Our state mapping agency photographs river valleys and forest from clearings that have no runway. We are inviting tenders for an electric survey drone that takes off and lands vertically and cruises on a fixed wing.

1. Quantity: 150 aircraft a year.
2. Flight: 1.4 hours at 24 m/s, with three minutes of hover included.
3. Payload: 1.5 kg, camera included. Our camera weighs 0.45 kg. Its body is 74 by 100 by 43 mm, its lens 62 mm across and 33 mm long, and it has four M3 threads on 60 by 86 mm. It looks straight down with a field of 54 by 38 degrees, and nothing may stand in that view.
4. Take-off mass: 15 kg at most with full payload.
5. Size ready to fly: at most 2.8 m across and 1.7 m long.
6. Transport: it comes apart by hand, without tools, into pieces that each lie on a van floor of 1.4 by 1.4 m.
7. Strength: 3 g at full take-off mass, in flight and at touchdown on hard ground, with nothing permanently bent.
8. Climate: -10 to 40 °C, including hours parked in full sun.
9. Power: 44.4 V nominal, from lithium packs that our six-cell chargers can charge singly. One person changes the packs without tools.
10. Ground safety: one control, reached from outside, that keeps every motor from starting.
11. Upkeep: our own workshop must be able to replace motors, motor controllers, servos and the main fuse with hand tools, without cutting or regluing the airframe.

**Design reasoning**

**1. Load cases**

I size at 15 kg, which is 147 N in hover and 441 N at 3 g. The payload at 3 g is 44 N. Positions are in mm aft of the nose (y) and out from the centreline (x).

**2. Separate rotors for lifting and for cruising**

Tilting rotors would save motors, but a jammed tilt joint would end the hover. A tail-sitter would have to land standing on its tail, with the camera pointing sideways. I take four fixed lift rotors and one pusher. The price is four idle drives in cruise: motor 230 g, propeller 32 g and controller 42 g each, so 1.2 kg.

- Each lift rotor gives 56 N, so four give 224 N, 1.5 times 147 N.
- Hover at 15 kg takes 37 N each. With a 0.406 m disc and 65% rotor efficiency that is about 610 W, or 0.9 N m at some 6,400 rpm. The motor is rated 0.8 N m and peaks at 1.5, so three minutes at this mass is to be tested, and long hovering is ruled out.
- Losing one lift motor in hover loses the aircraft. More rotors would cure that and add mass. Whether the agency will bear this risk is still to be asked. The dead corner drops, so the autopilot is set to stop all five motors at once when the aircraft leans past 45° with the lift rotors turning; in hover it may command 25° at most. This setting is to be tested on a tether. The crew commands take-off and landing from outside a cleared circle, its radius to be worked out from hover height and wind.

**3. Two booms that carry rotors and tail**

A single tail boom would run through the pusher's disc, and the lift rotors would still need booms. Two booms at x ±410 do both jobs.

- Lift rotors stand at y 143 and 947. Their discs miss the wing by about 70 mm in front and 64 mm behind.
- All five propellers are 16 inch. The rear lift tips pass the pusher's disc by about 15 mm. Five 17-inch ones would overlap on these booms.
- Each boom is a 52 by 1 mm aluminium tube. Inside each nylon motor pod a 25 by 23 mm carbon tube carries the motor seat: 56 N × 135 mm = 7.6 N m, 17 MPa. At the rear it runs on as the tail tube.
- Steel sleeves 4.0 mm long stop the motor screws from crushing their 4.15 mm nylon seats.

**4. A 2.5 m wing that slides on**

The wing area is 0.57 m². At 24 m/s (353 Pa) and 15 kg the lift coefficient is 147 / (353 × 0.57) = 0.73, short of the stall at about 1.0.

A bolted root would need tools. Instead each wing slides onto two carbon joiners and a sprung latch catches its stud. The latches are pressed free through the rear hatch.

- Main joiner, 24.9 by 22 mm: half of 441 N at 0.47 m from the plywood cheeks inside the pod gives 104 N m, 175 MPa.
- Outer spar, 14 by 12 mm: 126 N at 0.35 m gives 44 N m, about 350 MPa if the skins carry nothing. This is the harder-worked tube.
- ASA grows 0.09 mm per metre and degree, carbon hardly at all. Spar and sockets are therefore bonded only at the boom. A wing 50 degrees warmer moves its outermost rib 3 mm along the spar, which stands 5 mm past it.

**5. Control surfaces**

Two ailerons and two ruddervators on an inverted V tail each have one servo. Arm, pushrod and horn form a parallelogram, so the ratio is 1:1 throughout. Full dynamic pressure over a whole aileron would give 353 Pa × 0.54 m × 0.05 m × 0.025 m = 0.24 N m, against 0.5 N m rated. The surfaces turn on 5 mm carbon rods.

**6. Landing without touching propeller or view**

Lengthwise skids would need legs as well and so only add mass, and a wheeled gear has no use here. Two bent aluminium bows stand at y 339 and 684.

- I put the centre of gravity at about y 529, so the rear bow takes 55%, or 122 N a foot. At 118 mm that is 14.3 N m: 185 MPa in the 29 by 4 mm strip, and 228 MPa if all of it reaches a screw hole. 6061-T6 yields at 240 MPa or more.
- The pusher clears the ground by 68 mm. The rear bow sinks about 10.
- The rear bow stands 37° off the lens axis at ground level. The camera sees 27°.

**7. Energy and wiring**

Two six-cell 22 Ah packs in series hold 977 Wh. I estimate a mean of 550 W, so 1.4 hours takes 770 Wh. All five motors at full rating draw 7,800 / 44.4 = 176 A, under a 200 A fuse.

- The pack plugs are the isolator. The safety button between the hatches inhibits all motors.
- Each wing's motors draw 68 A at full rating and 82 A at peak, through 100 A connectors that mate as it slides home.
- Heavy leads are laced or twisted with their returns, because the compass sits above them.
- Two hoses join the pitot probe to the airspeed sensor, the total-pressure one through a water trap.

**8. Processes for 150 a year**

Laminated skins would be lighter, but each needs hours of hand lay-up. Injection tools for metre-long skins don't suit this number.

- Skins: vacuum-formed ASA, split at the widest line so that they leave the tool. Sheet can't be drawn round the wing's tip, so that is a separate piece.
- Fairings, hatches, motor pods and brackets: sintered PA12, which needs no tools and allows closed shapes.
- Frames and the fixed ribs of wing and tail: laser-cut plywood, set in place by tabs, by shoulders or by the tubes that run through them.
- Wing cores: routed rigid foam, which keeps thin skins from buckling.
- Metal: turned couplings, milled boom clamps, laser-cut plates.
- Bought: carbon tube, motors, propellers, controllers, servos, packs, avionics and connectors.

**Making**

1. Form, trim and paint the skins.
2. Sinter the nylon pieces. Ream the hinge ribs and spot-face the motor seats.
3. Laser-cut the plywood, and varnish it except where it is bonded.
4. Cut the bow blanks along the rolling direction and bend them across it.

**Assembly**

1. Bond floor, frames and avionics shelf into a chassis, and that into the lower shell with the firewall.
2. Close the pod. Add bows, camera tray, joiners, probe and pusher motor.
3. Fit power board, fuse and pusher controller through the rear hatch.
4. Build each wing on its sockets and spar, pull in the leads and close the skins. Fit servos, then clamp on the boom.
5. Put in the packs, drop in their gate and close the straps. Slide on the wings, then the tail, and turn its two collars.
6. Fit the propellers, then plug in the packs and close the hatches. The other way round would put hands on the blades of live motors. The safety button keeps the motors from starting until someone releases it, standing within reach of the rotors. That person leaves the cleared circle before the crew commands any motor to start.

**Service**

Lift controllers come off with their belly panels, servos from under screwed covers, and the camera on its tray after four screws. With its belly panel off, each lift motor lifts off after four screws from below, the pusher motor after four from behind. The pusher controller and the main fuse come out through the rear hatch.

**Check against the brief**

1. 150 a year: suited by process, not costed.
2. 1.4 hours at 24 m/s: to be tested. The estimate leaves 21% of the charge, and extra mass eats into that.
3. Payload and camera: the interface and clear view are met. The mount at 44 N is to be tested.
4. 15 kg: missed until the scales show less. I estimate 12.5 kg with the camera, 13.6 with full payload. But formed skins and aluminium booms are heavier than laminate, and a pessimistic sum of pieces reaches 15.4 kg. If the scales bear that out, laminated wing skins must take out at least 0.4 kg. The four weigh about 0.9 kg in ASA, 0.87 m² at 0.97 mm, so laminate may weigh 0.5 kg, under 0.6 kg/m². A lay-up that light which keeps the free panels of 70 by 122 mm from buckling has to be worked out, and it costs hours of hand work.
5. Size: met, 2.50 by 1.55 m with a front blade pointing ahead.
6. Transport: met. The largest piece, a wing with its boom, is 1.20 by 1.29 m with a front blade pointing ahead.
7. 3 g: to be tested. The bow has only 5% in hand at its screw holes with all four feet down at once, and a harder landing spreads it. Touchdown on fewer feet has to be worked out, and may need a thicker strip. Two screws change it.
8. Climate: growth is allowed for. Packs and electronics are to be tested. So are the black skins of wing and tail, which full sun may soften; if it does, they must be painted a light colour.
9. Power and pack change: met. Both straps, the gate and the plugs are reached through the front hatch.
10. Ground safety: met by the button, which acts through the autopilot's arming input. Pulling the pack plugs cuts the power itself.
11. Upkeep: met for access, as under Service. The plugs on the motor and controller leads aren't in the model yet.

The 15 mm between propeller discs also needs a check with the booms flexing.

**Open before release**

The model below still lacks the lighter wing skins and the plugs on the motor and controller leads. The skins hold up release only if the aircraft weighs more than 15 kg with full payload. The plugs, the touchdown on fewer feet, the radius of the cleared circle, the tethered test of the motor cut-off and the agency's answer on a failed lift motor hold it up in any case.

design.py (build123d, millimetres) builds the pieces and their assembly, and ends with product, the parts list, where each made piece names the folder of its shop programs. Its other words: bodies: what moves as one, the first standing still; joins: how the copies of a body hold; joints: a tree, each at 0 in the pose drawn; stops: copies that meet at the end of a range; loops: pins that close a linkage; springs: their two ends; cables: drawn only; order: each copy with the way it comes from, and how far; show: about six seconds of the product at work; slings: cloth or cord fast to two bodies; yearly: how many are made in a year; spec: the ratings, loads, sizes and flows of such a product; drives: what moves each axis; tools: tool points with their payload; balances: it walks, flies, swims or balances. Part 1 of 5:

FILE: design.py
"""Twin-boom electric VTOL survey aircraft: four lift rotors, a pusher, two ailerons and an inverted-V tail.

x runs along the span (+x is port), y aft from the nose, z up. Handed pieces are drawn for port and mirrored.
"""

import math
from functools import cache

from build123d import *


# ---------------------------------------------------------------- general
# ASA grows 0.09 mm a metre for each degree and carbon not at all, so each spar and hinge rod is bonded in one place and slides in the others
BOND = 0.12  # glue line
SLIDING = 0.3  # play in sintered and laser-cut bores
END_ROOM = 0.5  # at the ends of cores and seam strips
SEAM = 0.09  # each half shell stops this far short of its parting plane
SKIRT = 8  # half shells run on past the parting before they are trimmed
PLY, FRAME_PLY, SLOT_PLAY = 3, 4, 0.2
CUTTER_R = 1.5  # corners of routed openings
PILOT_HOLE = 1.7  # for 2.2 tapping screws
M3_CLEAR, M4_CLEAR, M5_CLEAR, M8_CLEAR = 3.4, 4.5, 5.5, 9
TEE_FLANGE, TEE_BARREL, TEE_HOLE = (12, 0.8), (4.2, 4), 4.3  # tee nut M3: diameter and length; its hole in plywood

# ---------------------------------------------------------------- pod: z is measured from the thrust line
THRUST_Z = 270  # above the floor
POD_LENGTH, POD_WALL = 889, 0.97
POD_DRAFT = 0.028  # leans the flat flanks, for each unit of fullness over 2
POD_ROWS = (  # y, half width, top, bottom, fullness
    (0.1, 2.6, 2.2, 2.3, 2), (9, 24.5, 21, 22, 2), (30, 43, 38, 41, 2.2), (72, 62, 58, 65, 2.5), (129, 75, 74, 85, 2.9),
    (200, 81.5, 86, 96, 3.1), (283, 86, 93, 100, 3.2), (370, 87.5, 97, 100, 3.2), (480, 88, 98, 100, 3.2),
    (640, 88, 94, 100, 3.2), (706, 86, 88, 100, 3.2), (762, 79.5, 79, 91, 3), (818, 68, 65, 71, 2.6),
    (856, 55, 54, 55.5, 2.15), (873, 45, 45, 45, 2), (889, 35, 35, 35, 2), (905, 25, 25, 25, 2))
POD_STATIONS = (0.1, 1, 3, 7, 14, 24, 38, 56, 78, 104, 134, 168, *range(205, 686, 40), 720, 752, 780, 805, 826, 844, 860, 875, 889, 903)
STRIP_HALF, STRIP_START_X = 8, 8  # strips behind the shells' seam lap so far onto each, and begin beside the nose's tip
RIM_RELIEF, RIM_ANGLE = 0.5, 25  # the frames stand back near the seam, where the formed shells stay thickest
OUTLET_YS, OUTLET_Z = (812, 876), 9  # ends and lower edge of the air outlets in the tail cone's flanks
# Hatch outlines: middle of the front edge, front corner, middle of the side, rear corner, middle of the rear edge, corner radii
FRONT_HATCH = (90, (46, 100), (67, 240), (72, 371), 380, 10, 6)
REAR_HATCH = (470.5, (73, 471), (72, 630), (62, 781), 782, 12, 26)
HATCH_WALL, HATCH_GAP = 1.05, 0.6
SILL_WALL, SILL_LEDGE, SILL_LAP = 1.3, 6, 7
DECK_HALF, DECK_YS = 54, (388, 449)  # a doubler under the shell between the hatches
FRONT_MAGNETS = ((-18, 102), (18, 102), (-60, 250), (60, 250))
REAR_MAGNETS = ((-62, 660), (62, 660))
MAGNET_D, MAGNET_H, MAGNET_SINK, MAGNET_CUP = 6, 3, 8, 11.5
NAIL_D, NAIL_NOTCH, NAIL_SINK = 12, 3, 5  # where a fingernail lifts each hatch's rear edge
HINGE_X, HINGE_Y, HINGE_Z, HATCH_SWING, HINGE_FREE = 40, 460, 100, 105, 120
CORD_D, CORD_EYE, CORD_ANCHOR, CORD_LIE = 2, (640, 88), (645, 56), (14, 44, 68)  # y and z of its ends; both x and the z of its folded bight
HATCH_RIB, HATCH_RIB_Z, HATCH_RIBS = 2.4, 83.5, (104, (590, 665), 628)  # under the cord's eye: width, ends, y of the crossing
HINGE_BASE, HINGE_LEAF, HINGE_TONGUE, HINGE_R = (14, 15), (18, 15), 8, 3
HINGE_SEAT, LEAF_REACH = 91, 22.5
HINGE_PIN_D, HINGE_CORE_D = 4, 2.5  # friction inserts
FRONT_SILL_FOOT, REAR_SILL_FOOT = [((200, 390), 58)], [((HINGE_Y, 600), 65), ((600, 732), 60), ((732, 790), 55)]  # y and z where their steep edges are squared off
BUTTON_AT, BUTTON_D, BUTTON_BODY = (-30, 418), 15, 12
PORT_AT, PORT_FACE, PORT_BODY = (-30, 396), (25, 13), (19, 9)
DECK_Z = 97.4  # both fittings bear on collars at this height
PITOT_AT, PITOT_FOOT, POST_THICK, POST_HEAD_D, POST_WIDE, PROBE_LONG = (80, 468.5, 92), 76, 6, 20, 10, 93
POST_TANG, POST_HOLE, PROBE_FOOT_D = (8.5, 14), 10.5, 8
AIR_DUCT, DUCT_XS, STATIC_HOLES, NIPPLE, HOSE_D = 2.5, (-1.8, 1.8), (58, 62), (2.1, 10, 6), 3.5  # total and static duct; a nipple's bore, length and free end

NOSE_FRAME_Y, MAIN_FRAME_Y, BEARER_Y, REAR_FRAME_Y = 222, 456, 606, 704  # front faces
NOSE_FRAME_TOP, REAR_FRAME_TOP = 50, 52
FLOOR_Z, FLOOR_HALF, FLOOR_SHOULDER = -78, 56, 2.5  # upper face
CHEEK_X, CHEEK_LOW, CHEEK_FRONT, CHEEK_REAR = 64, -10, 73, 64
CHEEK_SLOPE_YS, SHELF_END = (590, 630), 604
CHEEK_TAB, CHEEK_TAB_ZS, CHEEK_FOOT_YS = 24, (35, 23), (485, 580)  # length; middles of those in the main and rear frames, and in the shelf
# Windows in the plates: width, height, corner radius, then the middle of each
NOSE_FRAME_WINDOWS = (12, 36, 5, (-64, 20), (64, 20))
MAIN_FRAME_WINDOWS = ((116, 120, 12, (0, 60)), (84, 56, 10, (0, -52)))
REAR_FRAME_WINDOWS = ((118, 120, 16, (0, 30)), (96, 24, 8, (0, -68)))
FLOOR_WINDOWS = ((60, 50, 12, (0, 285), (0, 410)), (60, 40, 12, (0, 637)))
CHEEK_WINDOWS = ((68, 26, 10, (508, 11)), (36, 26, 10, (592, 14)))
SHELF_WINDOWS = ((90, 56, 14, (0, 547)), (90, 24, 10, (0, 482)))
LEAD_HOLE, LEAD_HOLE_AT, LOOM_HOLE, PLATE_MARGIN, BRIDGE_WIDE, BRIDGE_TONGUE = 20, (62, -29), 10, 6, 26, 18
RADIO, RADIO_AT, AIR_SENSOR, AIR_SENSOR_AT = (33, 54, 12), (660, 26), (26, 18, 12), (660, 33)  # y and z on the cheeks
TRAP, TRAP_AT, REGULATOR, REGULATOR_AT = (12, 16, 10), (624, 0), (50, 17, 12), (660, -1)
PACK, PACK_STOP = (90, 205, 65), (90, 22, 20)  # the foam stop sets the centre of gravity at a third of the mean chord
PACK_WAY = 94  # the nose frame's opening
GATE_HALF, GATE_TOP, GATE_ARCH, GATE_HANDLE, GATE_TONGUE, GATE_TONGUE_X = 55, 62, (56, 44), (44, 80), (14, 10), 41  # arch and handle: width and top
STRAP_YS, STRAP_WIDE, STRAP_THICK = (270, 364), 20, 1.5
PACK_PLUG_AT, PACK_PLUG, PACK_PLUG_PITCH = (65, -26), (36, 16), 18
PACK_PLUG_LONG, PACK_PLUG_NOSE, PACK_SOCKET_PROUD = 20, 10, 4
MAIN_LEAD_D, WING_LEAD_D, PUSHER_LEAD_D, PAIR_GAP = 6.5, 5, 4, 0.4  # 8, 10 and 12 AWG in silicone; each is laced to its return
CROSSING_AT, CROSSING_HALF = (446, -33), 38  # the main pair crosses behind the packs in one turn
TWIST_YS, TWIST_ZS, TWIST_TURNS = (476, 596), (-29, -23.5), 1.5  # and is twisted again under the compass
WING_PAIR_X, WING_PAIR_Z, PUSHER_PAIR_AT = 74, -28, (46, 718, -20)
CAMERA_Y, CAMERA_BODY, LENS_D, LENS_LONG = 535, (74, 100, 43), 62, 33
CAMERA_SCREWS, CAMERA_DAMPERS, CAMERA_BAY = (60, 86), (56, 116), (80, 132, 6)
BELLY_TRAY, BELLY_SCREWS, PILLAR_D, PILLAR_BORE, PILLAR_SEAT = (106, 138, 8), (93, 116), 10, 6.4, 4
DAMPER_D, GEL_MOUNT_D, DAMPER_H = 10, 8, 15
AUTOPILOT_Y, AUTOPILOT, TRAY_DAMPERS = 552, (44, 84, 14), (58, 86)  # its screws lie clear of the joiners above
BOARD_Y, BOARD, BOARD_CORNER, BOARD_THICK, BOARD_HOLES, SPACER_H = 655, (100, 90), 3, 2, (90, 80), 10
TERMINAL_HOLE, TERMINAL_D, TERMINAL_H = 6.5, 10, 5
TERMINAL_X, TERMINAL_PITCH = 42, 17
TERMINAL_PAIRS = {"battery": (1, 0, 1), "port wing": (1, 3, 2), "starboard wing": (-1, 1, 0), "pusher": (-1, 2, 3)}  # side of the board; rows of plus and minus, counted from the front
GUARD_HIGH, GUARD_JAW, GUARD_WALL, GUARD_FOOT = 19, 7, 1.6, (10, 2)  # its walls stand above the lugs, and lie close to their tongues up to the jaw's height
FUSE_AT, FUSE_PITCH, FUSE_BLADE, FUSE_BODY = (-3, -33), 30, (41, 12, 1), (16, 12, 8)  # MIDI bolt-down fuse
RING_LUG_THICK, RING_LUG_REACH, RING_LUG_BARREL = 1.2, 9.5, (8.4, 12)
BOARD_PLUG_X, BOARD_PLUG_YS = 29, {"autopilot": 1, "camera": 13, "radio": 25, "servos": 37}
RECEIVER_Y, RECEIVER_D, RECEIVER_H = 528, 50, 14
SPREADER_Z, SPREADER_WIDE, SPREADER_LONG, SPREADER_THICK, SPREADER_FLANGE = -30, 56, 84, 1.5, 22
SPREADER_BOLTS, CLINCH_HOLE = ((-16, -44), (16, -44)), 4.2
PUSHER_ESC_Y, PUSHER_ESC, PUSHER_ESC_SCREWS, PUSHER_ESC_EARS = 747, (36, 70, 18), (44, 40), 2
INLET_Y, INLET, INLET_PITCH = 748, (6, 36), 14  # cooling slots in the belly

# ---------------------------------------------------------------- landing bows
BOW_YS, BOW_SPAN, BOW_WIDE = (339, 684), 345, 29
BOW_THICK, BOW_BEND_R, BOW_TOP, BOW_FLAT, BOW_FOOT = 4, 20, -103, 50, 34
BOW_SCREWS, BOW_PAD = ((-26, 0), (26, 0)), (68, 26)
BOW_NUT_FLANGE, BOW_NUT_FLATS, BOW_NUT_BARREL = (15, 1.5), 11, (7, 10)  # diameter and length

# ---------------------------------------------------------------- pusher
PUSHER_HUB_Y, PUSHER_HUB_H, PUSHER_SHAFT = 948, 13, 8
PUSHER_BLADE = ((9, 19, 12, 20), (26, 22, 8, 42), (60, 28, 4.6, 33), (95, 31, 3.8, 23), (130, 28, 3.1, 17), (165, 22, 2.4, 14), (190, 15, 1.8, 12), (202, 8, 1.2, 11))  # radius, chord, thickness, angle
PUSHER_MOTOR_D, PUSHER_NECK_D, PUSHER_DRIVE_D = 44, 36, 24
CROSS_THICK, CROSS_ARM, CROSS_INNER_R, CROSS_OUTER_R = 3, 11, 15, 25  # motor base: four M4 on a 30 circle
FIREWALL_LONG, FIREWALL_PLATE, FIREWALL_RIM, VENT_R, VENT_D, BUSH_BORE = 12, 4, 2, 19, 14, 12
NUT_D, NUT_LONG, NUT_FLATS, NUT_FLAT_LONG = 9, 14, 8, 6
NUT_FLANGE_D, NUT_FLANGE = 18, 1.5  # the flange, sunk in the hub

# ---------------------------------------------------------------- wing: z is measured from the chord plane
HALF_SPAN, ROOT_X = 1250, 96
LEADING_EDGE = ((60, 368.5), (96, 373.5), (477, 425), (760, 464.5), (851, 478.5), (945, 500), (1039, 528), (1132, 562.5), (1179, 585), (1207, 606), (1228, 632), (1242, 662), (1250, 694))
ROOT_TRAIL, TIP_TRAIL = 669, 708.5
CAMBER, THICKNESS, BLUNT, INCIDENCE, WING_Z = 0.025, 0.13, 0.7, 2, 46
WING_WALL, TAIL_SKIN, THIN_WALL = 0.97, 0.92, 0.72  # what forming leaves of 1 mm sheet, and of 0.8 on the control surfaces
WING_STATIONS = (86, 200, 320, 440, 560, 680, 780, 850, 905, 960, 1010, 1060, 1105, 1135, 1160)
TIP_STATIONS = (1100, 1125, 1150, 1172, 1192, 1208, 1221, 1231, 1239, 1244.5, 1248, 1250)
TIP_JOINT, TIP_WALL = ((1121, 558), (1144, 705)), 1
TIP_SPIGOT_XS, TIP_HOLLOW_XS = (1102, 1120, 1135, 1150), (1153, 1170, 1186, 1200, 1212)
FAIRING_FLARE = ((70, 20), (78, 18), (84, 14), (88, 6), (92, 1.5), (95.8, 0))  # x, chord added at the trailing edge
FAIRING_WALL = 2
MAIN_AT, MAIN_D, MAIN_BORE, MAIN_SOCKET_D = (490, 6), 25, 22, 27  # y, z
REAR_AT, REAR_D, REAR_BORE, REAR_SOCKET_D = (580, 5.5), 12, 10, 14
MAIN_HALF, REAR_HALF, JOINER_PLAY, JOINER_TIP = 424, 394, 0.1, (10, 3, 8)  # the main joiner enters first; a tip's length, taper and spigot
SOCKET_START, SOCKET_END = 94, 437
SPAR_ENDS, SPAR_D = ((237, 516, 6.6), (1101, 590, 3.4)), 14
RIBS = {"Root rib": 96, "First bay rib": 168, "Inner rib": 240, "Second bay rib": 312, "Inner boom rib": 385, "Outer boom rib": 432, "Inner hinge rib": 545, "Middle rib": 720, "Outer rib": 905, "Outer hinge rib": 1093}  # inboard faces
RIB_NOSE, WEB_TAB = 14, 6  # how far the ribs in the core reach ahead of the spar; height of the web's end tabs
NOSE_CORE_END, CORE_SLOT, CORE_CHANNEL = 468, 6.4, 16
REAR_CORE_FRONT, REAR_CORE_SHORT, BAY_RIB_END = 590, 16, 599  # the rear core ends so far short of the trailing edge; the ribs between the cores end in its slots
SPAR_CHANNEL_XS, LEAD_CHANNEL = (430, 1100), ((430, 557, 2), (612, 580, 0))  # ends of the one; axis of the other's round top
BLOCK_WALL, BLOCK_SLEEVE, BLOCK_WEB, BLOCK_END = 1.2, 2, 3, 614
CABLE_Y, CABLE_Z, CABLE_WAY, CABLE_SHIFT_XS = 555, 9.5, (25, 12, 4), (190, 230)  # between these the leads move aft from the plug's line
NOSE_WINDOW, NOSE_WINDOW_Y, LEAD_WINDOW, LEAD_WINDOW_AFT, RIB_VENT = (44, 16, 7.9), 444, (34, 11, 5.4), 34, 10  # in the ribs
PLUG_AT, PLUG, PLUG_LONG, PLUG_NOSE, SOCKET_LONG = (523, 7), (30, 12), 12, 6, 9
POLES = {"red": 8, "black": -8}  # aft of the middle of every wing and boom connector: plus is the aft pole, on both sides and in both halves
STUD_AT, STUD_D, STUD_GROOVE_D, STUD_ROOM, STUD_TIP_X = (556, 6.5), 8, 5, 17, 50
STUD_THREAD, STUD_PITCH, STUD_CROSS_Z, STUD_CROSS_D = (-8, 12), 1, -24, 2.5  # from the root rib's face; a pin through the cross hole sets the stud
STUD_NUT, STUD_WASHER = (13, 4), (16, 8.4, 1.6)  # thin nut ISO 4035 and washer ISO 7089
STUD_PLATE_THICK, STUD_PLATE_WIDE = 6, 21
LATCH_X, LATCH_THICK, LATCH_WIDE, LATCH_TRAVEL = 58.7, 2, 16, 2.5
LATCH_SCREWS, LATCH_DEEP, LATCH_SLEEVE, SPRING_TOP = (14, -27), 9, (4.5, 3.2, 8), -9
SPRING_D, SPRING_WIRE, SPRING_COILS, SPRING_FITTED, SPRING_FREE = 5, 0.5, 8, 12, 17

# ---------------------------------------------------------------- control surfaces
AILERON_LINE, AILERON_LEAD, AILERON_SWING = ((553.5, 620.5), (1092, 659)), 4.6, 20  # the skin's edge, and the hinge's distance behind it
END_GAP, HINGE_ROD_D, SURFACE_RIB = 2, 5, 6
RIB_BORE, TAIL_HINGE_HOLE, WING_HINGE_HOLE = 5.05, 5.1, 5.3  # reamed in the surfaces' ribs, drilled in the plywood ones; the aileron's swept rod fills its holes to 0.07
HINGE_EYE, HINGE_NECK, FORK_CHEEK = 8.6, 5, 3  # the lugs between a surface's ends
AILERON_FORKS, RUDDER_FORK = {"Middle rib": 4.4, "Outer rib": 6.5}, 3.6  # their slots: a close one locates the surface
WEB_GAP = 10  # from a hinge to the back of the web ahead of it
# Servos and linkages lie on the lower faces
AILERON_SERVO_X = 80
SERVO, SERVO_X, SERVO_Z, SERVO_SHAFT_Y = (34, 30, 10), -5, 7, 7.5
LUG_Y, LUG_THICK = 18.5, 2
SERVO_PLUG, SERVO_PLUG_Y, SERVO_PLUG_PROUD = (7, 8, 4.5), -6, 3
ARM_X, ARM_LONG, ARM_THICK = 15.5, 17, 2
WINDOW, COVER_THICK, COVER_SCREWS = (52, 56), 1, (42, 46)
PUSHROD_LONG, PUSHROD_D, PUSHROD_BEND_R, PUSHROD_OFFSET, PUSHROD_LEG = 38, 2, 3, 4.2, 8.5
LINK_EYE = 2.05  # reamed in arm and horn

# ---------------------------------------------------------------- booms: z is measured from the boom's axis
BOOM_X, BOOM_Z, BOOM_D, BOOM_WALL = 410, 4, 52, 1
ROTOR_YS, RING_YS, RING_WIDE = (143, 947), (278, 832), 10
RING_SPIGOT, RING_POD_D, RING_BORE, RING_GLUE = 15, 49, 46, 0.2
NACELLE_TIP, NACELLE_WALL = 57, 1.2  # from the motor's axis to the pod's tip
NACELLE_ROWS = ((0.1, 2, 1.7, 1.7, 2), (15, 22, 19, 18.5, 2.1), (29, 30.5, 26, 25, 2.3), (43, 35, 29, 27.5, 2.4), (60, 36, 30, 28, 2.4),
                (85, 33.3, 29, 28, 2.3), (113, 29.3, 27.5, 27, 2.15), (141, 27, 26.4, 26.3, 2), (165, 26, 26, 26, 2), (200, 26, 26, 26, 2))
NACELLE_STATIONS = (0.1, 1, 3, 7, 13, 21, 31, 43, 57, 72, 88, 104, 120, 136, 152, 168, 184, 198)
SEAT_Z, SEAT_THICK, PLATE_D, PLATE_THICK, PLATE_SCREWS, LEAD_SLOT_X = 17, 4, 57, 4, (40, 28), 20
LEAD_SLOT, SLEEVE_FIN = (6, 12, 2.5), 2.4
LIMITER_FLANGE, LIMITER_D, LIMITER_LONG = (7, 0.5), 4.5, 4  # steel sleeves limit the motor screws' clamp on the nylon
SEAT_SQUEEZE, SPOT_FACE_D, SEAT_PAD = 0.15, 7.6, (10, 0.6)  # pads under the seat are spot-faced so much thicker than the sleeves are long
TUBE_SEATS, TUBE_WALL, TUBE_PLAY, TUBE_LIP = (17, 29), 2, 0.3, 2  # rings round the carbon tube, to each side of a motor's axis
SPIDER_ENDS, SPIDER_SPOKES, SPOKE_THICK = (-27, 29), 6, 2  # from the middle of the boom ring
DOWEL, DOWEL_HOLE, DOWEL_AT = (3, 10), 3.1, 24.5  # it sets a motor's axis upright
PANEL_Z, PANEL_ENDS, PANEL_WIDE, PANEL_THICK, PANEL_SCREWS = -28.5, (-35, 95), 36, 1.5, (-29, 89)
PLATE_VENTS, PANEL_SLOTS = ((0, -20), (0, 20)), (4, 26, 1.9, (-8, 0), (0, 0), (8, 0))
LIFT_ESC_Y, LIFT_ESC, LIFT_ESC_SCREWS = 56, (24, 52, 12), 40
LIFT_MOTOR_D, LIFT_MOTOR_H, LIFT_DRIVE_H, LIFT_BASE_R, SPOKES = 58, 36, 3, 12.5, 6  # base: four M3 on a 25 circle
LIFT_HUB_D, LIFT_HUB_H, LIFT_PILOT, LIFT_SCREWS, CLAMP_THICK = 20, 8, 4, 12, 2  # hub: 4 pilot, two M3 at 12
LIFT_BLADE = ((6, 7.5, 7.5, 5.5, 0), (18, 9.5, 10, 5, 4), (30, 9.5, 14, 4, 12), (46, 9.6, 24, 3.2, 18), (66, 9.7, 30.5, 2.9, 17), (86, 9.7, 32.3, 2.6, 14), (114, 9.4, 29.5, 2.3, 11),
              (150, 8.6, 21.4, 1.9, 8.5), (180, 7.9, 13.7, 1.5, 7), (197, 7.3, 9.8, 1.2, 6.5), (203, 3, 8, 0.9, 6))  # radius, ahead, behind, thickness, angle
SADDLE_YS = (457, 606)
KEY_SCREWS, KEY_TIP_Z, KEY_HOLE, KEY_HEAD_HOLE = (35, 25), 24, 3.2, 6.4  # the two screws in the wing's top: they are threaded into the saddles, and their tips key the boom
SADDLE_THICK, SADDLE_WALL, SADDLE_TOP, SADDLE_TONGUE, SADDLE_BOLT_X, SADDLE_SEAT = 12, 3, 37, 38, 12, 30.5
SADDLE_COUNTERBORE, BOOM_SLOT = 8, (15, 34, 4)
EAR_X, EAR_THICK, EAR_SCREW_X, CLAMP_SLIT = 39, 8, 34, 0.1  # the ears close 0.2 and meet, so that screws at 2.5 N m leave band and tube elastic
BAR = (54, 12, 8)
PYLON_ENDS, PYLON_CREASES, PYLON_WIDE = (385, 722), (415, 679), 54
PYLON_ROOF_YS, PYLON_WALL = (426, 669), 2  # where it follows the wing
SLEEVE_D, SLEEVE_END, TAIL_TUBE_D, TAIL_TUBE_BORE, TAIL_TUBE_END = 27.5, 1083, 25, 23, 1219
COUPLING_Y, SOCKET_NECK, SOCKET_THREADED, COUPLING_THREAD, COUPLING_PITCH = 1207, 11, 13, 30, 1
COLLAR_D, COLLAR_LONG, COLLAR_LIP = 33, 16, 3
LOCK_RING, LOCK_GROOVE_D, LOCK_GROOVE, COLLAR_SKIRT = (26.5, 2), 26.7, (13.4, 16.1), 3.4  # a greased O-ring, squeezed 12% by the collar's plain mouth, keeps it from shaking loose
SPIGOT_D, SPIGOT_NOSE, SPIGOT_FLANGE_D, SPIGOT_FLANGE, SPIGOT_SHANK, SPIGOT_BORE = 22, 10, 28, 2, 52, 19
ROUND_NOSE_D, ROUND_NOSE_FLAT, ROUND_NOSE = 12, 4.5, 5  # the keyed nose of the tail servo's plug

# ---------------------------------------------------------------- tail: a panel's x runs down its slope from the kink
TAIL_LEAD, TAIL_CHORD, TAIL_KINK, CENTRE_HALF = 1287, 170, 105, 78
TAIL_SLOPE, TAIL_THICKNESS = 35, 0.12
PANEL_SPAN, RUDDER_LINE, RUDDER_LEAD, RUDDER_SWING = (11, 347.5), 1407, 4, 25
TIP_FAIRING_D, TIP_FAIRING_ENDS = 29, (1261, 1486)
TAIL_RIB_WINDOW, POWDER_WAY_YS = (40, 8, 3.9, (1361, 0)), (1298, 1345, 1414)
TAIL_SCREW_X, TAIL_SCREW_Z, TAIL_ROD_YS = 14, 5.8, (1310, 1398)
TAIL_ROD_D, TAIL_ROD_HALF, TAIL_SPAR_Y, TAIL_SPAR_D, TAIL_SPIGOT, TAIL_RIB_XS, TAIL_WALL = 8, 99, 1325, 8, 12, (120, 238.5), 1
ROD_FLOAT, ROD_LAND, SCREW_LAND, ROD_RELIEF = 0.6, 22, 16, 9.2  # the rear rod's seats are slots; the centre's are relieved between their ends and the screw
NOSE_STRIP, END_FLOAT = 9, 1.5  # reach of the strip behind the leading edge's seam; room beyond spar and hinge rod

# ---------------------------------------------------------------- places that follow from the sizes
POD = Pos(0, 0, THRUST_Z)
SETTING = Pos(0, MAIN_AT[0], WING_Z) * Rot(-INCIDENCE, 0, 0) * Pos(0, -MAIN_AT[0], 0)
WING = POD * SETTING
BOOM = POD * Pos(BOOM_X, 0, BOOM_Z)
LEVEL = WING.inverse() * BOOM  # the boom's frame, seen from the wing
PANEL_LONG = (BOOM_X - TAIL_KINK) / math.cos(math.radians(TAIL_SLOPE))
CENTRE = POD * Pos(0, 0, BOOM_Z + PANEL_LONG * math.sin(math.radians(TAIL_SLOPE)))
KINK = Pos(TAIL_KINK, 0, 0) * Rot(0, TAIL_SLOPE, 0)
RUDDER_Y = RUDDER_LINE + RUDDER_LEAD
BOOM_ENDS = (RING_YS[0] + RING_WIDE / 2, RING_YS[1] - RING_WIDE / 2)
TAIL_TUBE_ENDS = (RING_YS[1] - SPIDER_ENDS[1] + TUBE_LIP, TAIL_TUBE_END)
MOTOR_TUBE_ENDS = (ROTOR_YS[0] - TUBE_SEATS[1] + TUBE_LIP, RING_YS[0] + SPIDER_ENDS[1])
DOWEL_YS = (RING_YS[0] + DOWEL_AT, RING_YS[1] - DOWEL_AT)
GATE_Y = NOSE_FRAME_Y + FRAME_PLY + SLOT_PLAY
PACK_Y = MAIN_FRAME_Y - PACK_STOP[2] - PACK[1] / 2
COUPLING_FACE = COUPLING_Y + SOCKET_NECK + SOCKET_THREADED
SPOT_FACE_Z = SEAT_Z - LIMITER_LONG - SEAT_SQUEEZE
BAY_RIBS = [name for name, x in RIBS.items() if ROOT_X < x < RIBS["Inner boom rib"]]
POD_INSIDE, WING_INSIDE = POD_WALL + BOND, WING_WALL + BOND
TAIL_INSIDE, THIN_INSIDE = TAIL_SKIN + 1.5 * BOND, THIN_WALL + 1.5 * BOND
ALONG_X, ALONG_Y, DOWNWARD = Rot(0, 90, 0), Rot(-90, 0, 0), Rot(180, 0, 0)  # where a piece's own z points


def spot(place, x=0, y=0, z=0):
    return (place * Pos(x, y, z)).position


def in_pod(y, z):
    """y and z in the pod of a point on the wing's root."""
    return tuple(spot(SETTING, 0, y, z))[1:]


def corners(wide, long, x=0, y=0):
    return [(x + i * wide / 2, y + j * long / 2) for j in (-1, 1) for i in (-1, 1)]


def both_sides(x, y):
    return [(x, y), (-x, y)]


def circled(radius, count, start=0):
    return [(radius * math.cos(a), radius * math.sin(a)) for a in (math.radians(start + 360 * k / count) for k in range(count))]


def solve(error, low, high):
    """Where error changes its sign between low and high."""
    rising = error(low) < 0
    for _ in range(30):
        middle = (low + high) / 2
        low, high = (middle, high) if (error(middle) < 0) == rising else (low, middle)
    return middle


def smooth(rows, at):
    """The other columns where the first is at, on curves through the rows that never overshoot them."""
    k = max(0, min(len(rows) - 2, sum(row[0] <= at for row in rows) - 1))
    step = rows[k + 1][0] - rows[k][0]
    t = (at - rows[k][0]) / step

    def slope(i, c):
        p, q = ((rows[j + 1][c] - rows[j][c]) / (rows[j + 1][0] - rows[j][0]) for j in (max(i - 1, 0), min(i, len(rows) - 2)))
        return step * 2 * p * q / (p + q) if p * q > 0 else 0

    return [(1 - t) ** 2 * ((1 + 2 * t) * rows[k][c] + t * slope(k, c)) + t * t * ((3 - 2 * t) * rows[k + 1][c] + (t - 1) * slope(k + 1, c)) for c in range(1, len(rows[0]))]


# ---------------------------------------------------------------- features, added to the piece that is being built
def block(xs, ys, zs, mode=Mode.ADD):
    add(Solid.make_box(xs[1] - xs[0], ys[1] - ys[0], zs[1] - zs[0], Plane((xs[0], ys[0], zs[0]))), mode=mode)


def cylinder(d, start, end):
    way = Vector(end) - Vector(start)
    return Solid.make_cylinder(d / 2, way.length, Plane(start, z_dir=way))


def boss(d, start, end):
    add(cylinder(d, start, end))


def bore(d, start, end):
    add(cylinder(d, start, end), mode=Mode.SUBTRACT)


def slab(wide, long, radius, zs, at=(0, 0), mode=Mode.ADD):
    with BuildSketch(Plane.XY.offset(zs[0])) as plan, Locations(at):
        RectangleRounded(wide, long, radius)
    extrude(plan.sketch, amount=zs[1] - zs[0], mode=mode)


def turned(profile, mode=Mode.ADD):
    """A profile of (radius, z), revolved about z."""
    with BuildSketch(Plane.XZ) as half:
        Polygon(*profile, align=None)
    revolve(half.sketch, Axis.Z, mode=mode)


def holes(d, places):
    """Round holes in the sketch that is being drawn."""
    with Locations(*places):
        Circle(d / 2, mode=Mode.SUBTRACT)


def cutout(wide, long, radius, *places):
    with Locations(*places):
        RectangleRounded(wide, long, radius, mode=Mode.SUBTRACT)


def windows(rows):
    for row in rows:
        cutout(*row)


def rectangles(wide, long, *places, mode=Mode.ADD):
    with Locations(*places):
        Rectangle(wide, long, mode=mode)


def slots(wide, long, *places):
    """Room for tabs of these sizes."""
    rectangles(wide + SLOT_PLAY, long + SLOT_PLAY, *places, mode=Mode.SUBTRACT)


def handed(hand):
    """Mirrors the port piece that is being built into the starboard one."""
    if hand < 0:
        mirror(about=Plane.YZ, mode=Mode.REPLACE)


def trim_at_parting(side, xs=(-2000, 2000), ys=(-2000, 2000)):
    block(xs, ys, sorted((side * SEAM, side * 300)), Mode.INTERSECT)


# ---------------------------------------------------------------- streamlined bodies
def spline(points, **how):
    return Edge.make_spline(points, parameters=None if how else list(range(len(points))), **how)


def skirted(edges, side):
    """Half an outline, closed on the far side of the parting."""
    a, b = edges[0] @ 0, edges[-1] @ 1
    rim = [b, Vector(b.X, b.Y, -side * SKIRT), Vector(a.X, a.Y, -side * SKIRT), a]
    return Wire([*edges, *(Edge.make_line(p, q) for p, q in zip(rim, rim[1:]))])


def hull_point(rows, y, angle, inset=0):
    """A point of a body of rows, inset along its normal. The angle runs from +x over the top."""
    rooted, draft = [(math.sqrt(row[0]), *row[1:]) for row in rows], POD_DRAFT * (rows is POD_ROWS)

    def at(root, a):
        half, top, bottom, full = smooth(rooted, root)
        c, s = math.cos(a), math.sin(a)
        reach = (abs(c) ** full + abs(s) ** full) ** (-1 / full)
        z = (top if s >= 0 else bottom) * reach * s
        return Vector((half - draft * (full - 2) * abs(z)) * reach * c, root * root, z)

    root, e = math.sqrt(y), 0.001
    normal = (at(root + e, angle) - at(root - e, angle)).cross(at(root, angle + e) - at(root, angle - e)).normalized()
    return at(root, angle) - normal * inset


@cache
def hull(rows, stations, inset, side=0):
    """The body of rows, inset by a wall: whole, or the half above (1) or below (-1) its widest line."""
    wires = []
    for y in stations:
        angles = [side * math.pi * k / 20 for k in range(21)] if side else [math.pi * (k / 12 - 0.5) for k in range(24)]
        points = [hull_point(rows, y, a, inset) for a in angles]
        if y in (stations[0], stations[-1]):
            points = [Vector(p.X, points[0].Y, p.Z) for p in points]
        if side:
            rise, lean = Vector(0, 0, points[1].Z), Vector(-POD_DRAFT * (smooth(rows, y)[3] - 2) * abs(points[1].Z), 0, 0)
            wires.append(skirted([Edge.make_spline(points, [lean + rise, lean - rise], parameters=list(range(21)), scale=False)], side))
        else:
            wires.append(Wire([Edge.make_spline(points, periodic=True, parameters=list(range(25)))]))
    return Solid.make_loft(wires)


def pod(inset, side=1):
    return hull(POD_ROWS, POD_STATIONS, inset, side)


def pod_top(x, y, side=1):
    return hull_point(POD_ROWS, y, solve(lambda a: hull_point(POD_ROWS, y, a).X - x, 0, side * math.pi)).Z


def pod_section(y):
    """What fits inside the pod at y, as a face with x across and y up."""
    angles = [math.pi * (k / 20 + 0.5) for k in range(40)]
    inset = lambda a: POD_INSIDE + RIM_RELIEF * max(0, 1 - abs(math.sin(a)) / math.sin(math.radians(RIM_ANGLE)))
    points = [hull_point(POD_ROWS, 2 * y - hull_point(POD_ROWS, y, a, inset(a)).Y, a, inset(a)) for a in angles]
    return Face(Wire([spline([(p.X, p.Z) for p in points], periodic=True)]))


def hatch_plan(outline, grow=0):
    front, (x0, y0), (x1, y1), (x2, y2), rear, front_r, rear_r = outline
    with BuildSketch() as plan:
        with BuildLine():
            ThreePointArc((-x0, y0), (0, front), (x0, y0))
            ThreePointArc((x0, y0), (x1, y1), (x2, y2))
            ThreePointArc((x2, y2), (0, rear), (-x2, y2))
            ThreePointArc((-x2, y2), (-x1, y1), (-x0, y0))
        make_face()
        fillet([v for v in plan.vertices() if abs(v.Y - y0) < 0.1], front_r)
        fillet([v for v in plan.vertices() if abs(v.Y - y2) < 0.1], rear_r)
        if grow:
            offset(amount=grow)
    return plan.sketch


# ---------------------------------------------------------------- aerofoils
def wing_foil(x, more=0):
    """Leading edge, chord, camber and thickness of the wing at x."""
    lead = smooth(LEADING_EDGE, x)[0]
    return lead, ROOT_TRAIL + (TIP_TRAIL - ROOT_TRAIL) * (x - ROOT_X) / (HALF_SPAN - ROOT_X) - lead + more, CAMBER, THICKNESS


TAIL_FOIL = (TAIL_LEAD, TAIL_CHORD, 0, TAIL_THICKNESS)


def foil_point(foil, v, inset=0):
    """y and z on a NACA four-digit section; v runs from -1 at the lower trailing edge round the nose to 1 at the upper."""
    lead, chord, camber, thickness = foil

    def at(v):
        u = v * v
        half = 5 * thickness * (0.2969 * abs(v) - 0.126 * u - 0.3516 * u**2 + 0.2843 * u**3 - 0.1036 * u**4)
        middle = camber * (1 - ((u - 0.4) / (0.4 if u < 0.4 else 0.6)) ** 2)
        return lead + chord * u, chord * middle + math.copysign(chord * half + BLUNT * u, v)

    (y, z), (y0, z0), (y1, z1) = at(v), at(v - 0.0001), at(v + 0.0001)
    run = math.hypot(y1 - y0, z1 - z0)
    return y + inset * (z1 - z0) / run, z - inset * (y1 - y0) / run


def foil_z(foil, y, side, inset=0):
    return foil_point(foil, solve(lambda v: foil_point(foil, v, inset)[0] - y, 0, 1.1 * side), inset)[1]


def foil_points(foil, inset=0, end=None):
    """Round the section, cut off at y = end; an inset one ends where it is 2.4 thick."""
    if inset and not end:
        end = solve(lambda y: foil_z(foil, y, 1, inset) - foil_z(foil, y, -1, inset) - 2.4, foil[0] + foil[1] / 3, foil[0] + foil[1])
    lower, upper = (solve(lambda v: foil_point(foil, v, inset)[0] - end, 0, side) if end else side for side in (-1, 1))
    return [foil_point(foil, (upper if k > 0 else -lower) * k / 14, inset) for k in range(-14, 15)]


def closed(points):
    return Wire([spline(points), Edge.make_line(points[-1], points[0])])


def foil_wire(foil, x, inset=0, end=None):
    return closed([(x, y, z) for y, z in foil_points(foil, inset, end)])


def foil_half(foil, x, side, inset):
    return skirted([spline([(x, *foil_point(foil, side * k / 18, inset)) for k in range(19)])], side)


@cache
def wing_half(side, inset=0):
    return Solid.make_loft([foil_half(wing_foil(x), x, side, inset) for x in WING_STATIONS])


def wing_loft(stations, inset=0, end=lambda x: None):
    return Solid.make_loft([foil_wire(wing_foil(x), x, inset, end(x)) for x in stations])


def tail_half(side, inset=0, over=10):
    return Solid.make_loft([foil_half(TAIL_FOIL, x, side, inset) for x in (PANEL_SPAN[0] - over, PANEL_SPAN[1] + over)], ruled=True)


def tail_prism(xs, inset=0, end=None):
    return Solid.make_loft([foil_wire(TAIL_FOIL, x, inset, end) for x in xs], ruled=True)


def spar_at(x):
    a, b = map(Vector, SPAR_ENDS)
    return a + (b - a) * ((x - a.X) / (b.X - a.X))


# ---------------------------------------------------------------- control surfaces and their linkages
class Surface:
    """A control surface on its hinge. Its frame has x along the hinge and y toward the trailing edge."""

    def __init__(self, foil_at, start, end, servo_x, arm_side, swing, lugs):
        self.foil_at, self.servo_x, self.arm_side, self.swing = foil_at, servo_x, arm_side, swing
        ends = [Vector(x, y, sum(foil_z(foil_at(x), y, side) for side in (1, -1)) / 2) for x, y in (start, end)]
        trails = [Vector(p.X, sum(foil_at(p.X)[:2]), 0) for p in ends]
        along = ends[1] - ends[0]
        self.plane = Plane(ends[0], x_dir=along, z_dir=along.cross(trails[0] - ends[0]))
        self.frame, self.long = Location(self.plane), along.length
        self.rows = [(self.plane.to_local_coords(t), foil_z(foil_at(p.X), p.Y, 1) - p.Z - 0.15) for p, t in zip(ends, trails)]
        self.horn_x = servo_x + arm_side * ARM_X
        self.forks = [((x - ends[0].X) / self.plane.x_dir.X, slot) for x, slot in lugs]  # place along the hinge, and slot

        # The servo lies on the lower skin, one pushrod's length ahead of the hinge.
        ahead = solve(lambda d: math.hypot(*tuple(spot(self.bay_at(d), 0, SERVO_SHAFT_Y, SERVO_Z))[1:]) - PUSHROD_LONG, 30, 60)
        self.bay = self.bay_at(ahead)
        shaft = spot(self.bay, 0, SERVO_SHAFT_Y, SERVO_Z)
        self.lean = math.degrees(math.atan2(-shaft.Z, -shaft.Y))
        self.eye = tuple(spot(Rot(self.lean, 0, 0), 0, 0, -ARM_LONG))[1:]

    def section(self, x):
        """Nose radius and chord behind the hinge."""
        (a, ra), (b, rb) = self.rows
        return ra + (rb - ra) * x / self.long, a.Y + (b.Y - a.Y) * (x - a.X) / (b.X - a.X)

    def bay_at(self, ahead):
        under = []
        for y in (-ahead - 12, -ahead, -ahead + 12):
            p = spot(self.frame, self.servo_x, y)
            under.append(self.plane.to_local_coords(Vector(p.X, p.Y, foil_z(self.foil_at(p.X), p.Y, -1))))
        slope = under[2] - under[0]
        return Pos(self.servo_x, under[1].Y, under[1].Z) * Rot(math.degrees(math.atan2(slope.Z, slope.Y)), 0, 0)

    def flank(self, x):
        """The angle by which each flat face falls toward the trailing edge."""
        radius, chord = self.section(x)
        return math.asin(radius / math.hypot(chord, BLUNT)) - math.atan2(BLUNT, chord)

    def half(self, x, inset):
        """Front of the nose, top of its arc, start and end of the upper face."""
        (radius, chord), fall = self.section(x), self.flank(x)
        r = radius - inset
        return [Vector(x, -r, 0), Vector(x, 0, r), Vector(x, r * math.sin(fall), r * math.cos(fall)), Vector(x, chord, BLUNT - inset / math.cos(fall))]

    def half_body(self, inset=0, over=10):
        outlines = [self.half(x, inset) for x in (-over, self.long + over)]
        return Solid.make_loft([skirted([Edge.make_three_point_arc(*p[:3]), Edge.make_line(*p[2:])], 1) for p in outlines], ruled=True)

    def rib_wire(self, x):
        nose, _, top, trail = self.half(x, THIN_INSIDE)
        tail = top + (trail - top) * ((top.Z - 0.6) / (top.Z - trail.Z))
        rim = [top, tail, Vector(x, tail.Y, -tail.Z), Vector(x, top.Y, -top.Z)]
        return Wire([Edge.make_three_point_arc(rim[-1], nose, top), *(Edge.make_line(p, q) for p, q in zip(rim, rim[1:]))])

    def notches(self):
        """Let the nose swing past the neck of each lug."""
        with BuildSketch() as plan:
            for x, slot in self.forks:
                inside = self.section(x)[0] - THIN_WALL
                reach = inside * math.cos(math.asin(HINGE_NECK / 2 / inside) + math.radians(self.swing + 3))
                with Locations((x, -round(reach, 1))):
                    RectangleRounded(slot + 2, 6, CUTTER_R + 0.1, align=(Align.CENTER, Align.MAX))
        return plan.sketch


AILERON_SWEEP = math.atan2(AILERON_LINE[1][1] - AILERON_LINE[0][1], AILERON_LINE[1][0] - AILERON_LINE[0][0])
AILERON = Surface(wing_foil, *[(x - AILERON_LEAD * math.sin(AILERON_SWEEP), y + AILERON_LEAD * math.cos(AILERON_SWEEP)) for x, y in AILERON_LINE], AILERON_SERVO_X, 1,
                  AILERON_SWING, [(RIBS[name] + PLY / 2, slot) for name, slot in AILERON_FORKS.items()])
RUDDER = Surface(lambda x: TAIL_FOIL, *[(x, RUDDER_Y) for x in PANEL_SPAN], (PANEL_SPAN[1] - PANEL_SPAN[0]) / 2, -1, RUDDER_SWING, [(x, RUDDER_FORK) for x in TAIL_RIB_XS])
HINGE_RIB_FACES = (RIBS["Inner hinge rib"] + PLY, RIBS["Outer hinge rib"])
BOOM_SOCKET_Z = foil_z(wing_foil(BOOM_X), CABLE_Y, -1)
BOOM_PLUG = Pos(0, 0, -BOOM_Z) * Pos(0, *in_pod(CABLE_Y, BOOM_SOCKET_Z))  # the face of the connector between boom and wing
LATCH = Pos(0, *in_pod(*STUD_AT))


def aileron_hinge(x):
    """The point of the aileron's hinge at span x."""
    return spot(AILERON.frame, (x - AILERON.plane.origin.X) / AILERON.plane.x_dir.X)


def web_y(x):
    """The back of the web ahead of the aileron."""
    return aileron_hinge(x).Y - WEB_GAP


def hinge_lug(y, z):
    """Adds to a rib's sketch a tenon through the web, and on it the neck and eye for the hinge at y, z."""
    with Locations((y - WEB_GAP, z)):
        Rectangle(2 * PLY, HINGE_EYE, align=(Align.MAX, Align.CENTER))
        Rectangle(WEB_GAP, HINGE_NECK, align=(Align.MIN, Align.CENTER))
    with Locations((y, z)):
        Circle(HINGE_EYE / 2)


# ================================================================ pod
def upper_shell_openings():
    with BuildSketch() as plan:
        add(hatch_plan(FRONT_HATCH))
        add(hatch_plan(REAR_HATCH))
        with Locations((-HINGE_X, HINGE_Y), (HINGE_X, HINGE_Y)):
            RectangleRounded(HINGE_BASE[0] + 0.6, HINGE_BASE[1] + 0.6, CUTTER_R + 0.5)
        with Locations(BUTTON_AT):
            Circle(BUTTON_D / 2 + 0.3)
        with Locations(PORT_AT):
            RectangleRounded(PORT_FACE[0] + 0.6, PORT_FACE[1] + 0.6, CUTTER_R + 0.5)
    return plan.sketch


def lower_shell_openings():
    with BuildSketch() as plan:
        with Locations(*[(0, y) for y in BOW_YS]):
            RectangleRounded(BOW_PAD[0] + 1, BOW_PAD[1] + 1, 4)
        with Locations((0, CAMERA_Y)):
            RectangleRounded(BELLY_TRAY[0] + 2 * HATCH_GAP, BELLY_TRAY[1] + 2 * HATCH_GAP, BELLY_TRAY[2] + HATCH_GAP)
        with Locations((0, INLET_Y)), GridLocations(INLET_PITCH, 0, 3, 1):
            SlotOverall(INLET[1], INLET[0], rotation=90)
    return plan.sketch


SIDE_HOLES = ((MAIN_D + 1, MAIN_AT), (PLUG[0] - 6, PLUG_AT), (STUD_D + 2, STUD_AT), (REAR_D + 1, REAR_AT))


def outlet_chord():
    """Both ends, in plan, of the straight cut that opens the port air outlet."""
    on_edge = lambda y: hull_point(POD_ROWS, y, solve(lambda a: hull_point(POD_ROWS, y, a).Z - OUTLET_Z, 0, 1))
    return [(round(on_edge(y).X, 1), y) for y in OUTLET_YS]


def make_upper_shell():
    front, rear = map(Vector, outlet_chord())
    past = (rear - front) / 20
    with BuildPart() as shell:
        add(pod(0))
        add(pod(POD_WALL), mode=Mode.SUBTRACT)
        trim_at_parting(1, ys=(-1, POD_LENGTH))
        extrude(upper_shell_openings(), amount=120, mode=Mode.SUBTRACT)
        add([cylinder(d, (-100, *in_pod(*at)), (100, *in_pod(*at))) for d, at in SIDE_HOLES], mode=Mode.SUBTRACT)
        bore(POST_HOLE, (*PITOT_AT[:2], 20), PITOT_AT)
        with BuildSketch(Plane.XY.offset(OUTLET_Z)):
            Polygon(front - past, front - past + (20, 0), rear + past + (20, 0), rear + past, align=None)
            mirror(about=Plane.YZ)
        extrude(amount=40, mode=Mode.SUBTRACT)
    return shell.part


def make_lower_shell():
    with BuildPart() as shell:
        add(pod(0, -1))
        add(pod(POD_WALL, -1), mode=Mode.SUBTRACT)
        trim_at_parting(-1, ys=(-1, POD_LENGTH))
        extrude(lower_shell_openings(), amount=-120, mode=Mode.SUBTRACT)
    return shell.part


STRIP_BAYS = {"Nose strip": (0, NOSE_FRAME_Y), "Front strip": (NOSE_FRAME_Y + FRAME_PLY, MAIN_FRAME_Y),
              "Middle strip": (MAIN_FRAME_Y + FRAME_PLY, REAR_FRAME_Y), "Rear strip": (REAR_FRAME_Y + FRAME_PLY, POD_LENGTH - FIREWALL_LONG)}

def make_seam_strip(start, end):
    """Bonded into the lower shell between two frames, it takes the upper shell like a joggle. Turned over, it fits the other side."""
    with BuildPart() as strip:
        add(pod(POD_INSIDE))
        add(pod(POD_INSIDE + SILL_WALL), mode=Mode.SUBTRACT)
        block((STRIP_START_X, 100), (start + END_ROOM, end - END_ROOM), (0, STRIP_HALF), Mode.INTERSECT)
        mirror(about=Plane.XY)
    return strip.part


def magnet_z(x, y):
    """Where a hatch's magnet faces its sill's."""
    return round(pod_top(x, y)) - MAGNET_SINK


def hatch_shell(outline, magnets):
    with BuildPart() as hatch:
        extrude(hatch_plan(outline, -HATCH_GAP).moved(Pos(0, 0, 30)), amount=80)
        add(pod(HATCH_WALL), mode=Mode.SUBTRACT)
        add([cylinder(MAGNET_D + 3, (x, y, magnet_z(x, y)), (x, y, 105)) for x, y in magnets])
        add(pod(0), mode=Mode.INTERSECT)
        add([cylinder(MAGNET_D + 0.1, (x, y, 30), (x, y, magnet_z(x, y) + MAGNET_H)) for x, y in magnets], mode=Mode.SUBTRACT)
        notch = outline[4] + NAIL_D / 2 - NAIL_NOTCH
        bore(NAIL_D, (0, notch, 30), (0, notch, 110))
    return hatch.part


def make_front_hatch():
    with BuildPart() as hatch:
        add(hatch_shell(FRONT_HATCH, FRONT_MAGNETS))
    return hatch.part


def make_rear_hatch():
    y, seat, (wide, ends, crossing) = HINGE_Y + LEAF_REACH, HINGE_Z - HINGE_R, HATCH_RIBS
    with BuildPart() as hatch:
        add(hatch_shell(REAR_HATCH, REAR_MAGNETS))
        with BuildPart(mode=Mode.PRIVATE) as ribs:
            block((-wide / 2, wide / 2), (crossing - HATCH_RIB / 2, crossing + HATCH_RIB / 2), (HATCH_RIB_Z, 105))
            block((-HATCH_RIB / 2, HATCH_RIB / 2), ends, (HATCH_RIB_Z, 105))
            add(pod(HATCH_WALL / 2), mode=Mode.INTERSECT)
        add(ribs.part)
        bore(CORD_D + 0.4, (-5, *CORD_EYE), (5, *CORD_EYE))
        for x in (-HINGE_X, HINGE_X):
            with BuildPart(mode=Mode.PRIVATE) as pad:
                slab(*HINGE_LEAF, 2, (seat - 6, seat), (x, y))
                add(pod(HATCH_WALL / 2), mode=Mode.SUBTRACT)
            add(pad.part)
            boss(7, (x, y, seat - 4.5), (x, y, seat - 1))
            bore(2.5, (x, y, seat - 6), (x, y, seat + 1))
    return hatch.part


def nail_dish(outline):
    """The middle of the floor of the dish under a hatch's notch."""
    y = outline[4] - NAIL_NOTCH
    return 0, y, round(pod_top(0, y)) - NAIL_SINK


def sill_blank(outline, magnets, foot, apron=()):
    """The ledge under a hatch's rim with its magnet cups, before its top is shaped."""
    with BuildPart() as sill:
        with BuildSketch(Plane.XY.offset(30)):
            add(hatch_plan(outline, SILL_LAP))
            if apron:
                with Locations((0, sum(apron) / 2)):
                    RectangleRounded(2 * DECK_HALF, apron[1] - apron[0], 4)
            add(hatch_plan(outline, -SILL_LEDGE + 0.5), mode=Mode.SUBTRACT)
        extrude(amount=80)
        add(pod(POD_INSIDE + SILL_WALL), mode=Mode.SUBTRACT)
        for ys, z in foot:
            block((-100, 100), ys, (0, z), Mode.SUBTRACT)
        add([cylinder(MAGNET_CUP + 3, (x, y, magnet_z(x, y) - MAGNET_H - 1.3), (x, y, 105)) for x, y in magnets])
        x, y, z = nail_dish(outline)
        boss(NAIL_D + 3, (x, y, z - SILL_WALL), (x, y, 105))
    return sill.part


def sill_pockets(outline, magnets):
    x, y, z = nail_dish(outline)
    bore(NAIL_D, (x, y, z), (x, y, 110))
    for x, y in magnets:
        z = magnet_z(x, y)
        add([cylinder(MAGNET_CUP, (x, y, z), (x, y, 110)), cylinder(MAGNET_D + 0.1, (x, y, z - MAGNET_H), (x, y, z + 1))], mode=Mode.SUBTRACT)


def make_front_sill():
    with BuildPart() as sill:
        add(sill_blank(FRONT_HATCH, FRONT_MAGNETS, FRONT_SILL_FOOT))
        add(pod(POD_INSIDE), mode=Mode.INTERSECT)
        sill_pockets(FRONT_HATCH, FRONT_MAGNETS)
    return sill.part


def make_deck():
    """Carries the safety button and the data port, on collars that stand up through the shell."""
    with BuildPart() as deck:
        slab(2 * DECK_HALF, DECK_YS[1] - DECK_YS[0], 4, (30, 110), (0, sum(DECK_YS) / 2))
        add(pod(POD_INSIDE + SILL_WALL), mode=Mode.SUBTRACT)
        add(pod(POD_INSIDE), mode=Mode.INTERSECT)
        boss(BUTTON_D, (*BUTTON_AT, DECK_Z - 7), (*BUTTON_AT, DECK_Z))
        bore(BUTTON_BODY + 0.2, (*BUTTON_AT, 80), (*BUTTON_AT, 110))
        slab(*PORT_FACE, 2, (DECK_Z - 7, DECK_Z), PORT_AT)
        slab(PORT_BODY[0] + 0.2, PORT_BODY[1] + 0.2, 2, (80, 110), PORT_AT, Mode.SUBTRACT)
    return deck.part


def make_rear_sill():
    with BuildPart() as sill:
        add(sill_blank(REAR_HATCH, REAR_MAGNETS, REAR_SILL_FOOT, (DECK_YS[1] + 1, REAR_HATCH[0] + 4)))
        for x in (-HINGE_X, HINGE_X):
            slab(HINGE_BASE[0] + 4, HINGE_BASE[1] + 3.6, 3, (HINGE_SEAT - 2, 105), (x, HINGE_Y))
        add(pod(POD_INSIDE), mode=Mode.INTERSECT)
        sill_pockets(REAR_HATCH, REAR_MAGNETS)
        bore(POST_HOLE + 1, (*PITOT_AT[:2], 20), PITOT_AT)
        for x in (-HINGE_X, HINGE_X):
            slab(HINGE_BASE[0] + 0.3, HINGE_BASE[1] + 0.3, 2, (HINGE_SEAT, 110), (x, HINGE_Y), Mode.SUBTRACT)
            bore(2.5, (x, HINGE_Y, 80), (x, HINGE_Y, 100))
    return sill.part


def make_hinge_base():
    """A clevis about the hinge's axis; its slot runs on past where the cord stops the hatch."""
    swing, top = math.radians(HINGE_FREE), HINGE_R + 0.5
    stop = lambda z: (z * math.cos(swing) - HINGE_R) / math.sin(swing)
    with BuildPart() as base:
        slab(*HINGE_BASE, 2, (HINGE_SEAT - HINGE_Z, top))
        chamfer(base.faces().sort_by(Axis.Z)[-1].edges(), 0.6)
        with BuildSketch(Plane.YZ):
            Polygon((stop(top), top), (stop(-0.8), -0.8), (stop(-0.8), -top), (10, -top), (10, top), align=None)
        extrude(amount=HINGE_TONGUE / 2 + 0.25, both=True, mode=Mode.SUBTRACT)
        bore(HINGE_PIN_D + 0.15, (-10, 0, 0), (10, 0, 0))
        bore(PILOT_HOLE, (0, 0, -12), (0, 0, -2))
    return base.part


def make_hinge_leaf():
    with BuildPart() as leaf:
        slab(*HINGE_LEAF, 2, (-HINGE_R, HINGE_R + 0.5), (0, LEAF_REACH))
        chamfer(leaf.faces().sort_by(Axis.Z)[-1].edges(), 0.6)
        with BuildSketch(Plane.YZ), Locations((LEAF_REACH / 2, 0)):
            SlotCenterToCenter(LEAF_REACH, 2 * HINGE_R)
        extrude(amount=HINGE_TONGUE / 2, both=True)
        bore(HINGE_PIN_D + 0.15, (-10, 0, 0), (10, 0, 0))
        bore(PILOT_HOLE, (0, LEAF_REACH, -HINGE_R), (0, LEAF_REACH, HINGE_R - 0.4))
    return leaf.part


def cord_route():
    """Folded on the joiners, and as long as the way from the cheek to the open hatch's eye."""
    near, far, z = CORD_LIE
    eye = spot(Pos(0, HINGE_Y, HINGE_Z) * Rot(HATCH_SWING, 0, 0), 0, CORD_EYE[0] - HINGE_Y, CORD_EYE[1] - HINGE_Z)
    taut = (eye - Vector(CHEEK_X, *CORD_ANCHOR)).length
    route = lambda y: [(-HATCH_RIB / 2, *CORD_EYE), (near, *CORD_EYE), (near, CORD_EYE[0] - 4, z), (near, y, z), (far, y, z), (far, *CORD_ANCHOR), (CHEEK_X + PLY, *CORD_ANCHOR)]
    rounded_off = 5 * 2 * CORD_D * (2 - math.pi / 2) + HATCH_RIB / 2 + PLY
    return route(round(solve(lambda y: sum(map(math.dist, route(y), route(y)[1:])) - rounded_off - taut, HINGE_Y, CORD_EYE[0] - 30)))


def make_hatch_cord():
    """With a stopper knot at each end."""
    route = cord_route()
    with BuildPart() as cord:
        with BuildLine() as path:
            FilletPolyline(*route, radius=2 * CORD_D)
        with BuildSketch(Plane(route[0], z_dir=(1, 0, 0))):
            Circle(CORD_D / 2)
        sweep(path=path.wire())
        for (x, *at), way in ((route[0], -1), (route[-1], 1)):
            boss(2.5 * CORD_D, (x, *at), (x + way * 2 * CORD_D, *at))
    return cord.part


def frame_blank(y, top):
    """A frame's outline, with its slot for the floor; x runs across and y up."""
    with BuildSketch() as blank:
        add(pod_section(y))
        with Locations((0, top)):
            Rectangle(200, 100, align=(Align.CENTER, Align.MIN), mode=Mode.SUBTRACT)
        with Locations((0, FLOOR_Z - PLY)):
            Rectangle(2 * FLOOR_HALF + 0.4, PLY + 0.3, align=(Align.CENTER, Align.MIN), mode=Mode.SUBTRACT)
    return blank.sketch


def make_nose_frame():
    with BuildPart() as frame:
        with BuildSketch():
            add(frame_blank(NOSE_FRAME_Y, NOSE_FRAME_TOP))
            with Locations((0, FLOOR_Z)):
                Rectangle(PACK_WAY, 200, align=(Align.CENTER, Align.MIN), mode=Mode.SUBTRACT)
            cutout(PACK_PLUG[1] + 0.2, PACK_PLUG[0] + 0.2, 2, *both_sides(*PACK_PLUG_AT))
            cutout(*NOSE_FRAME_WINDOWS)
        extrude(amount=FRAME_PLY)
    return frame.part


def make_main_frame():
    """Its cross bar backs the stop for both packs."""
    with BuildPart() as frame:
        with BuildSketch():
            add(frame_blank(MAIN_FRAME_Y, CHEEK_FRONT))
            windows(MAIN_FRAME_WINDOWS)
            holes(LEAD_HOLE, both_sides(*LEAD_HOLE_AT))
            slots(PLY, CHEEK_TAB, *both_sides(CHEEK_X + PLY / 2, CHEEK_TAB_ZS[0]))
        extrude(amount=FRAME_PLY)
    return frame.part


def make_battery_stop():
    with BuildPart() as stop:
        slab(*PACK_STOP[:2], 4, (0, PACK_STOP[2]))
    return stop.part


def make_battery_gate():
    """Drops over the packs' leads, between them and the nose frame; the shut hatch keeps its tongues in the floor."""
    standing = (Align.CENTER, Align.MIN)
    with BuildPart() as gate:
        with BuildSketch() as outline:
            with Locations((0, FLOOR_Z)):
                Rectangle(2 * GATE_HALF, GATE_TOP - FLOOR_Z, align=standing)
                Rectangle(GATE_HANDLE[0], GATE_HANDLE[1] - FLOOR_Z, align=standing)
                Rectangle(GATE_ARCH[0], GATE_ARCH[1] - FLOOR_Z, align=standing, mode=Mode.SUBTRACT)
            fillet([v for v in outline.vertices() if v.Y > 0], 6)
            with Locations(*both_sides(GATE_TONGUE_X, FLOOR_Z - GATE_TONGUE[1])):
                Rectangle(*GATE_TONGUE, align=standing)
            chamfer([v for v in outline.vertices() if v.Y < FLOOR_Z - 1], 2)
            cutout(GATE_HANDLE[0] - 14, 16, 6, (0, GATE_HANDLE[1] - 15))
        extrude(amount=FRAME_PLY)
    return gate.part


def make_rear_frame():
    with BuildPart() as frame:
        with BuildSketch():
            add(frame_blank(REAR_FRAME_Y + FRAME_PLY, REAR_FRAME_TOP))
            windows(REAR_FRAME_WINDOWS)
            holes(TEE_HOLE, SPREADER_BOLTS)
            slots(PLY, CHEEK_TAB, *both_sides(CHEEK_X + PLY / 2, CHEEK_TAB_ZS[1]))
        extrude(amount=FRAME_PLY)
    return frame.part
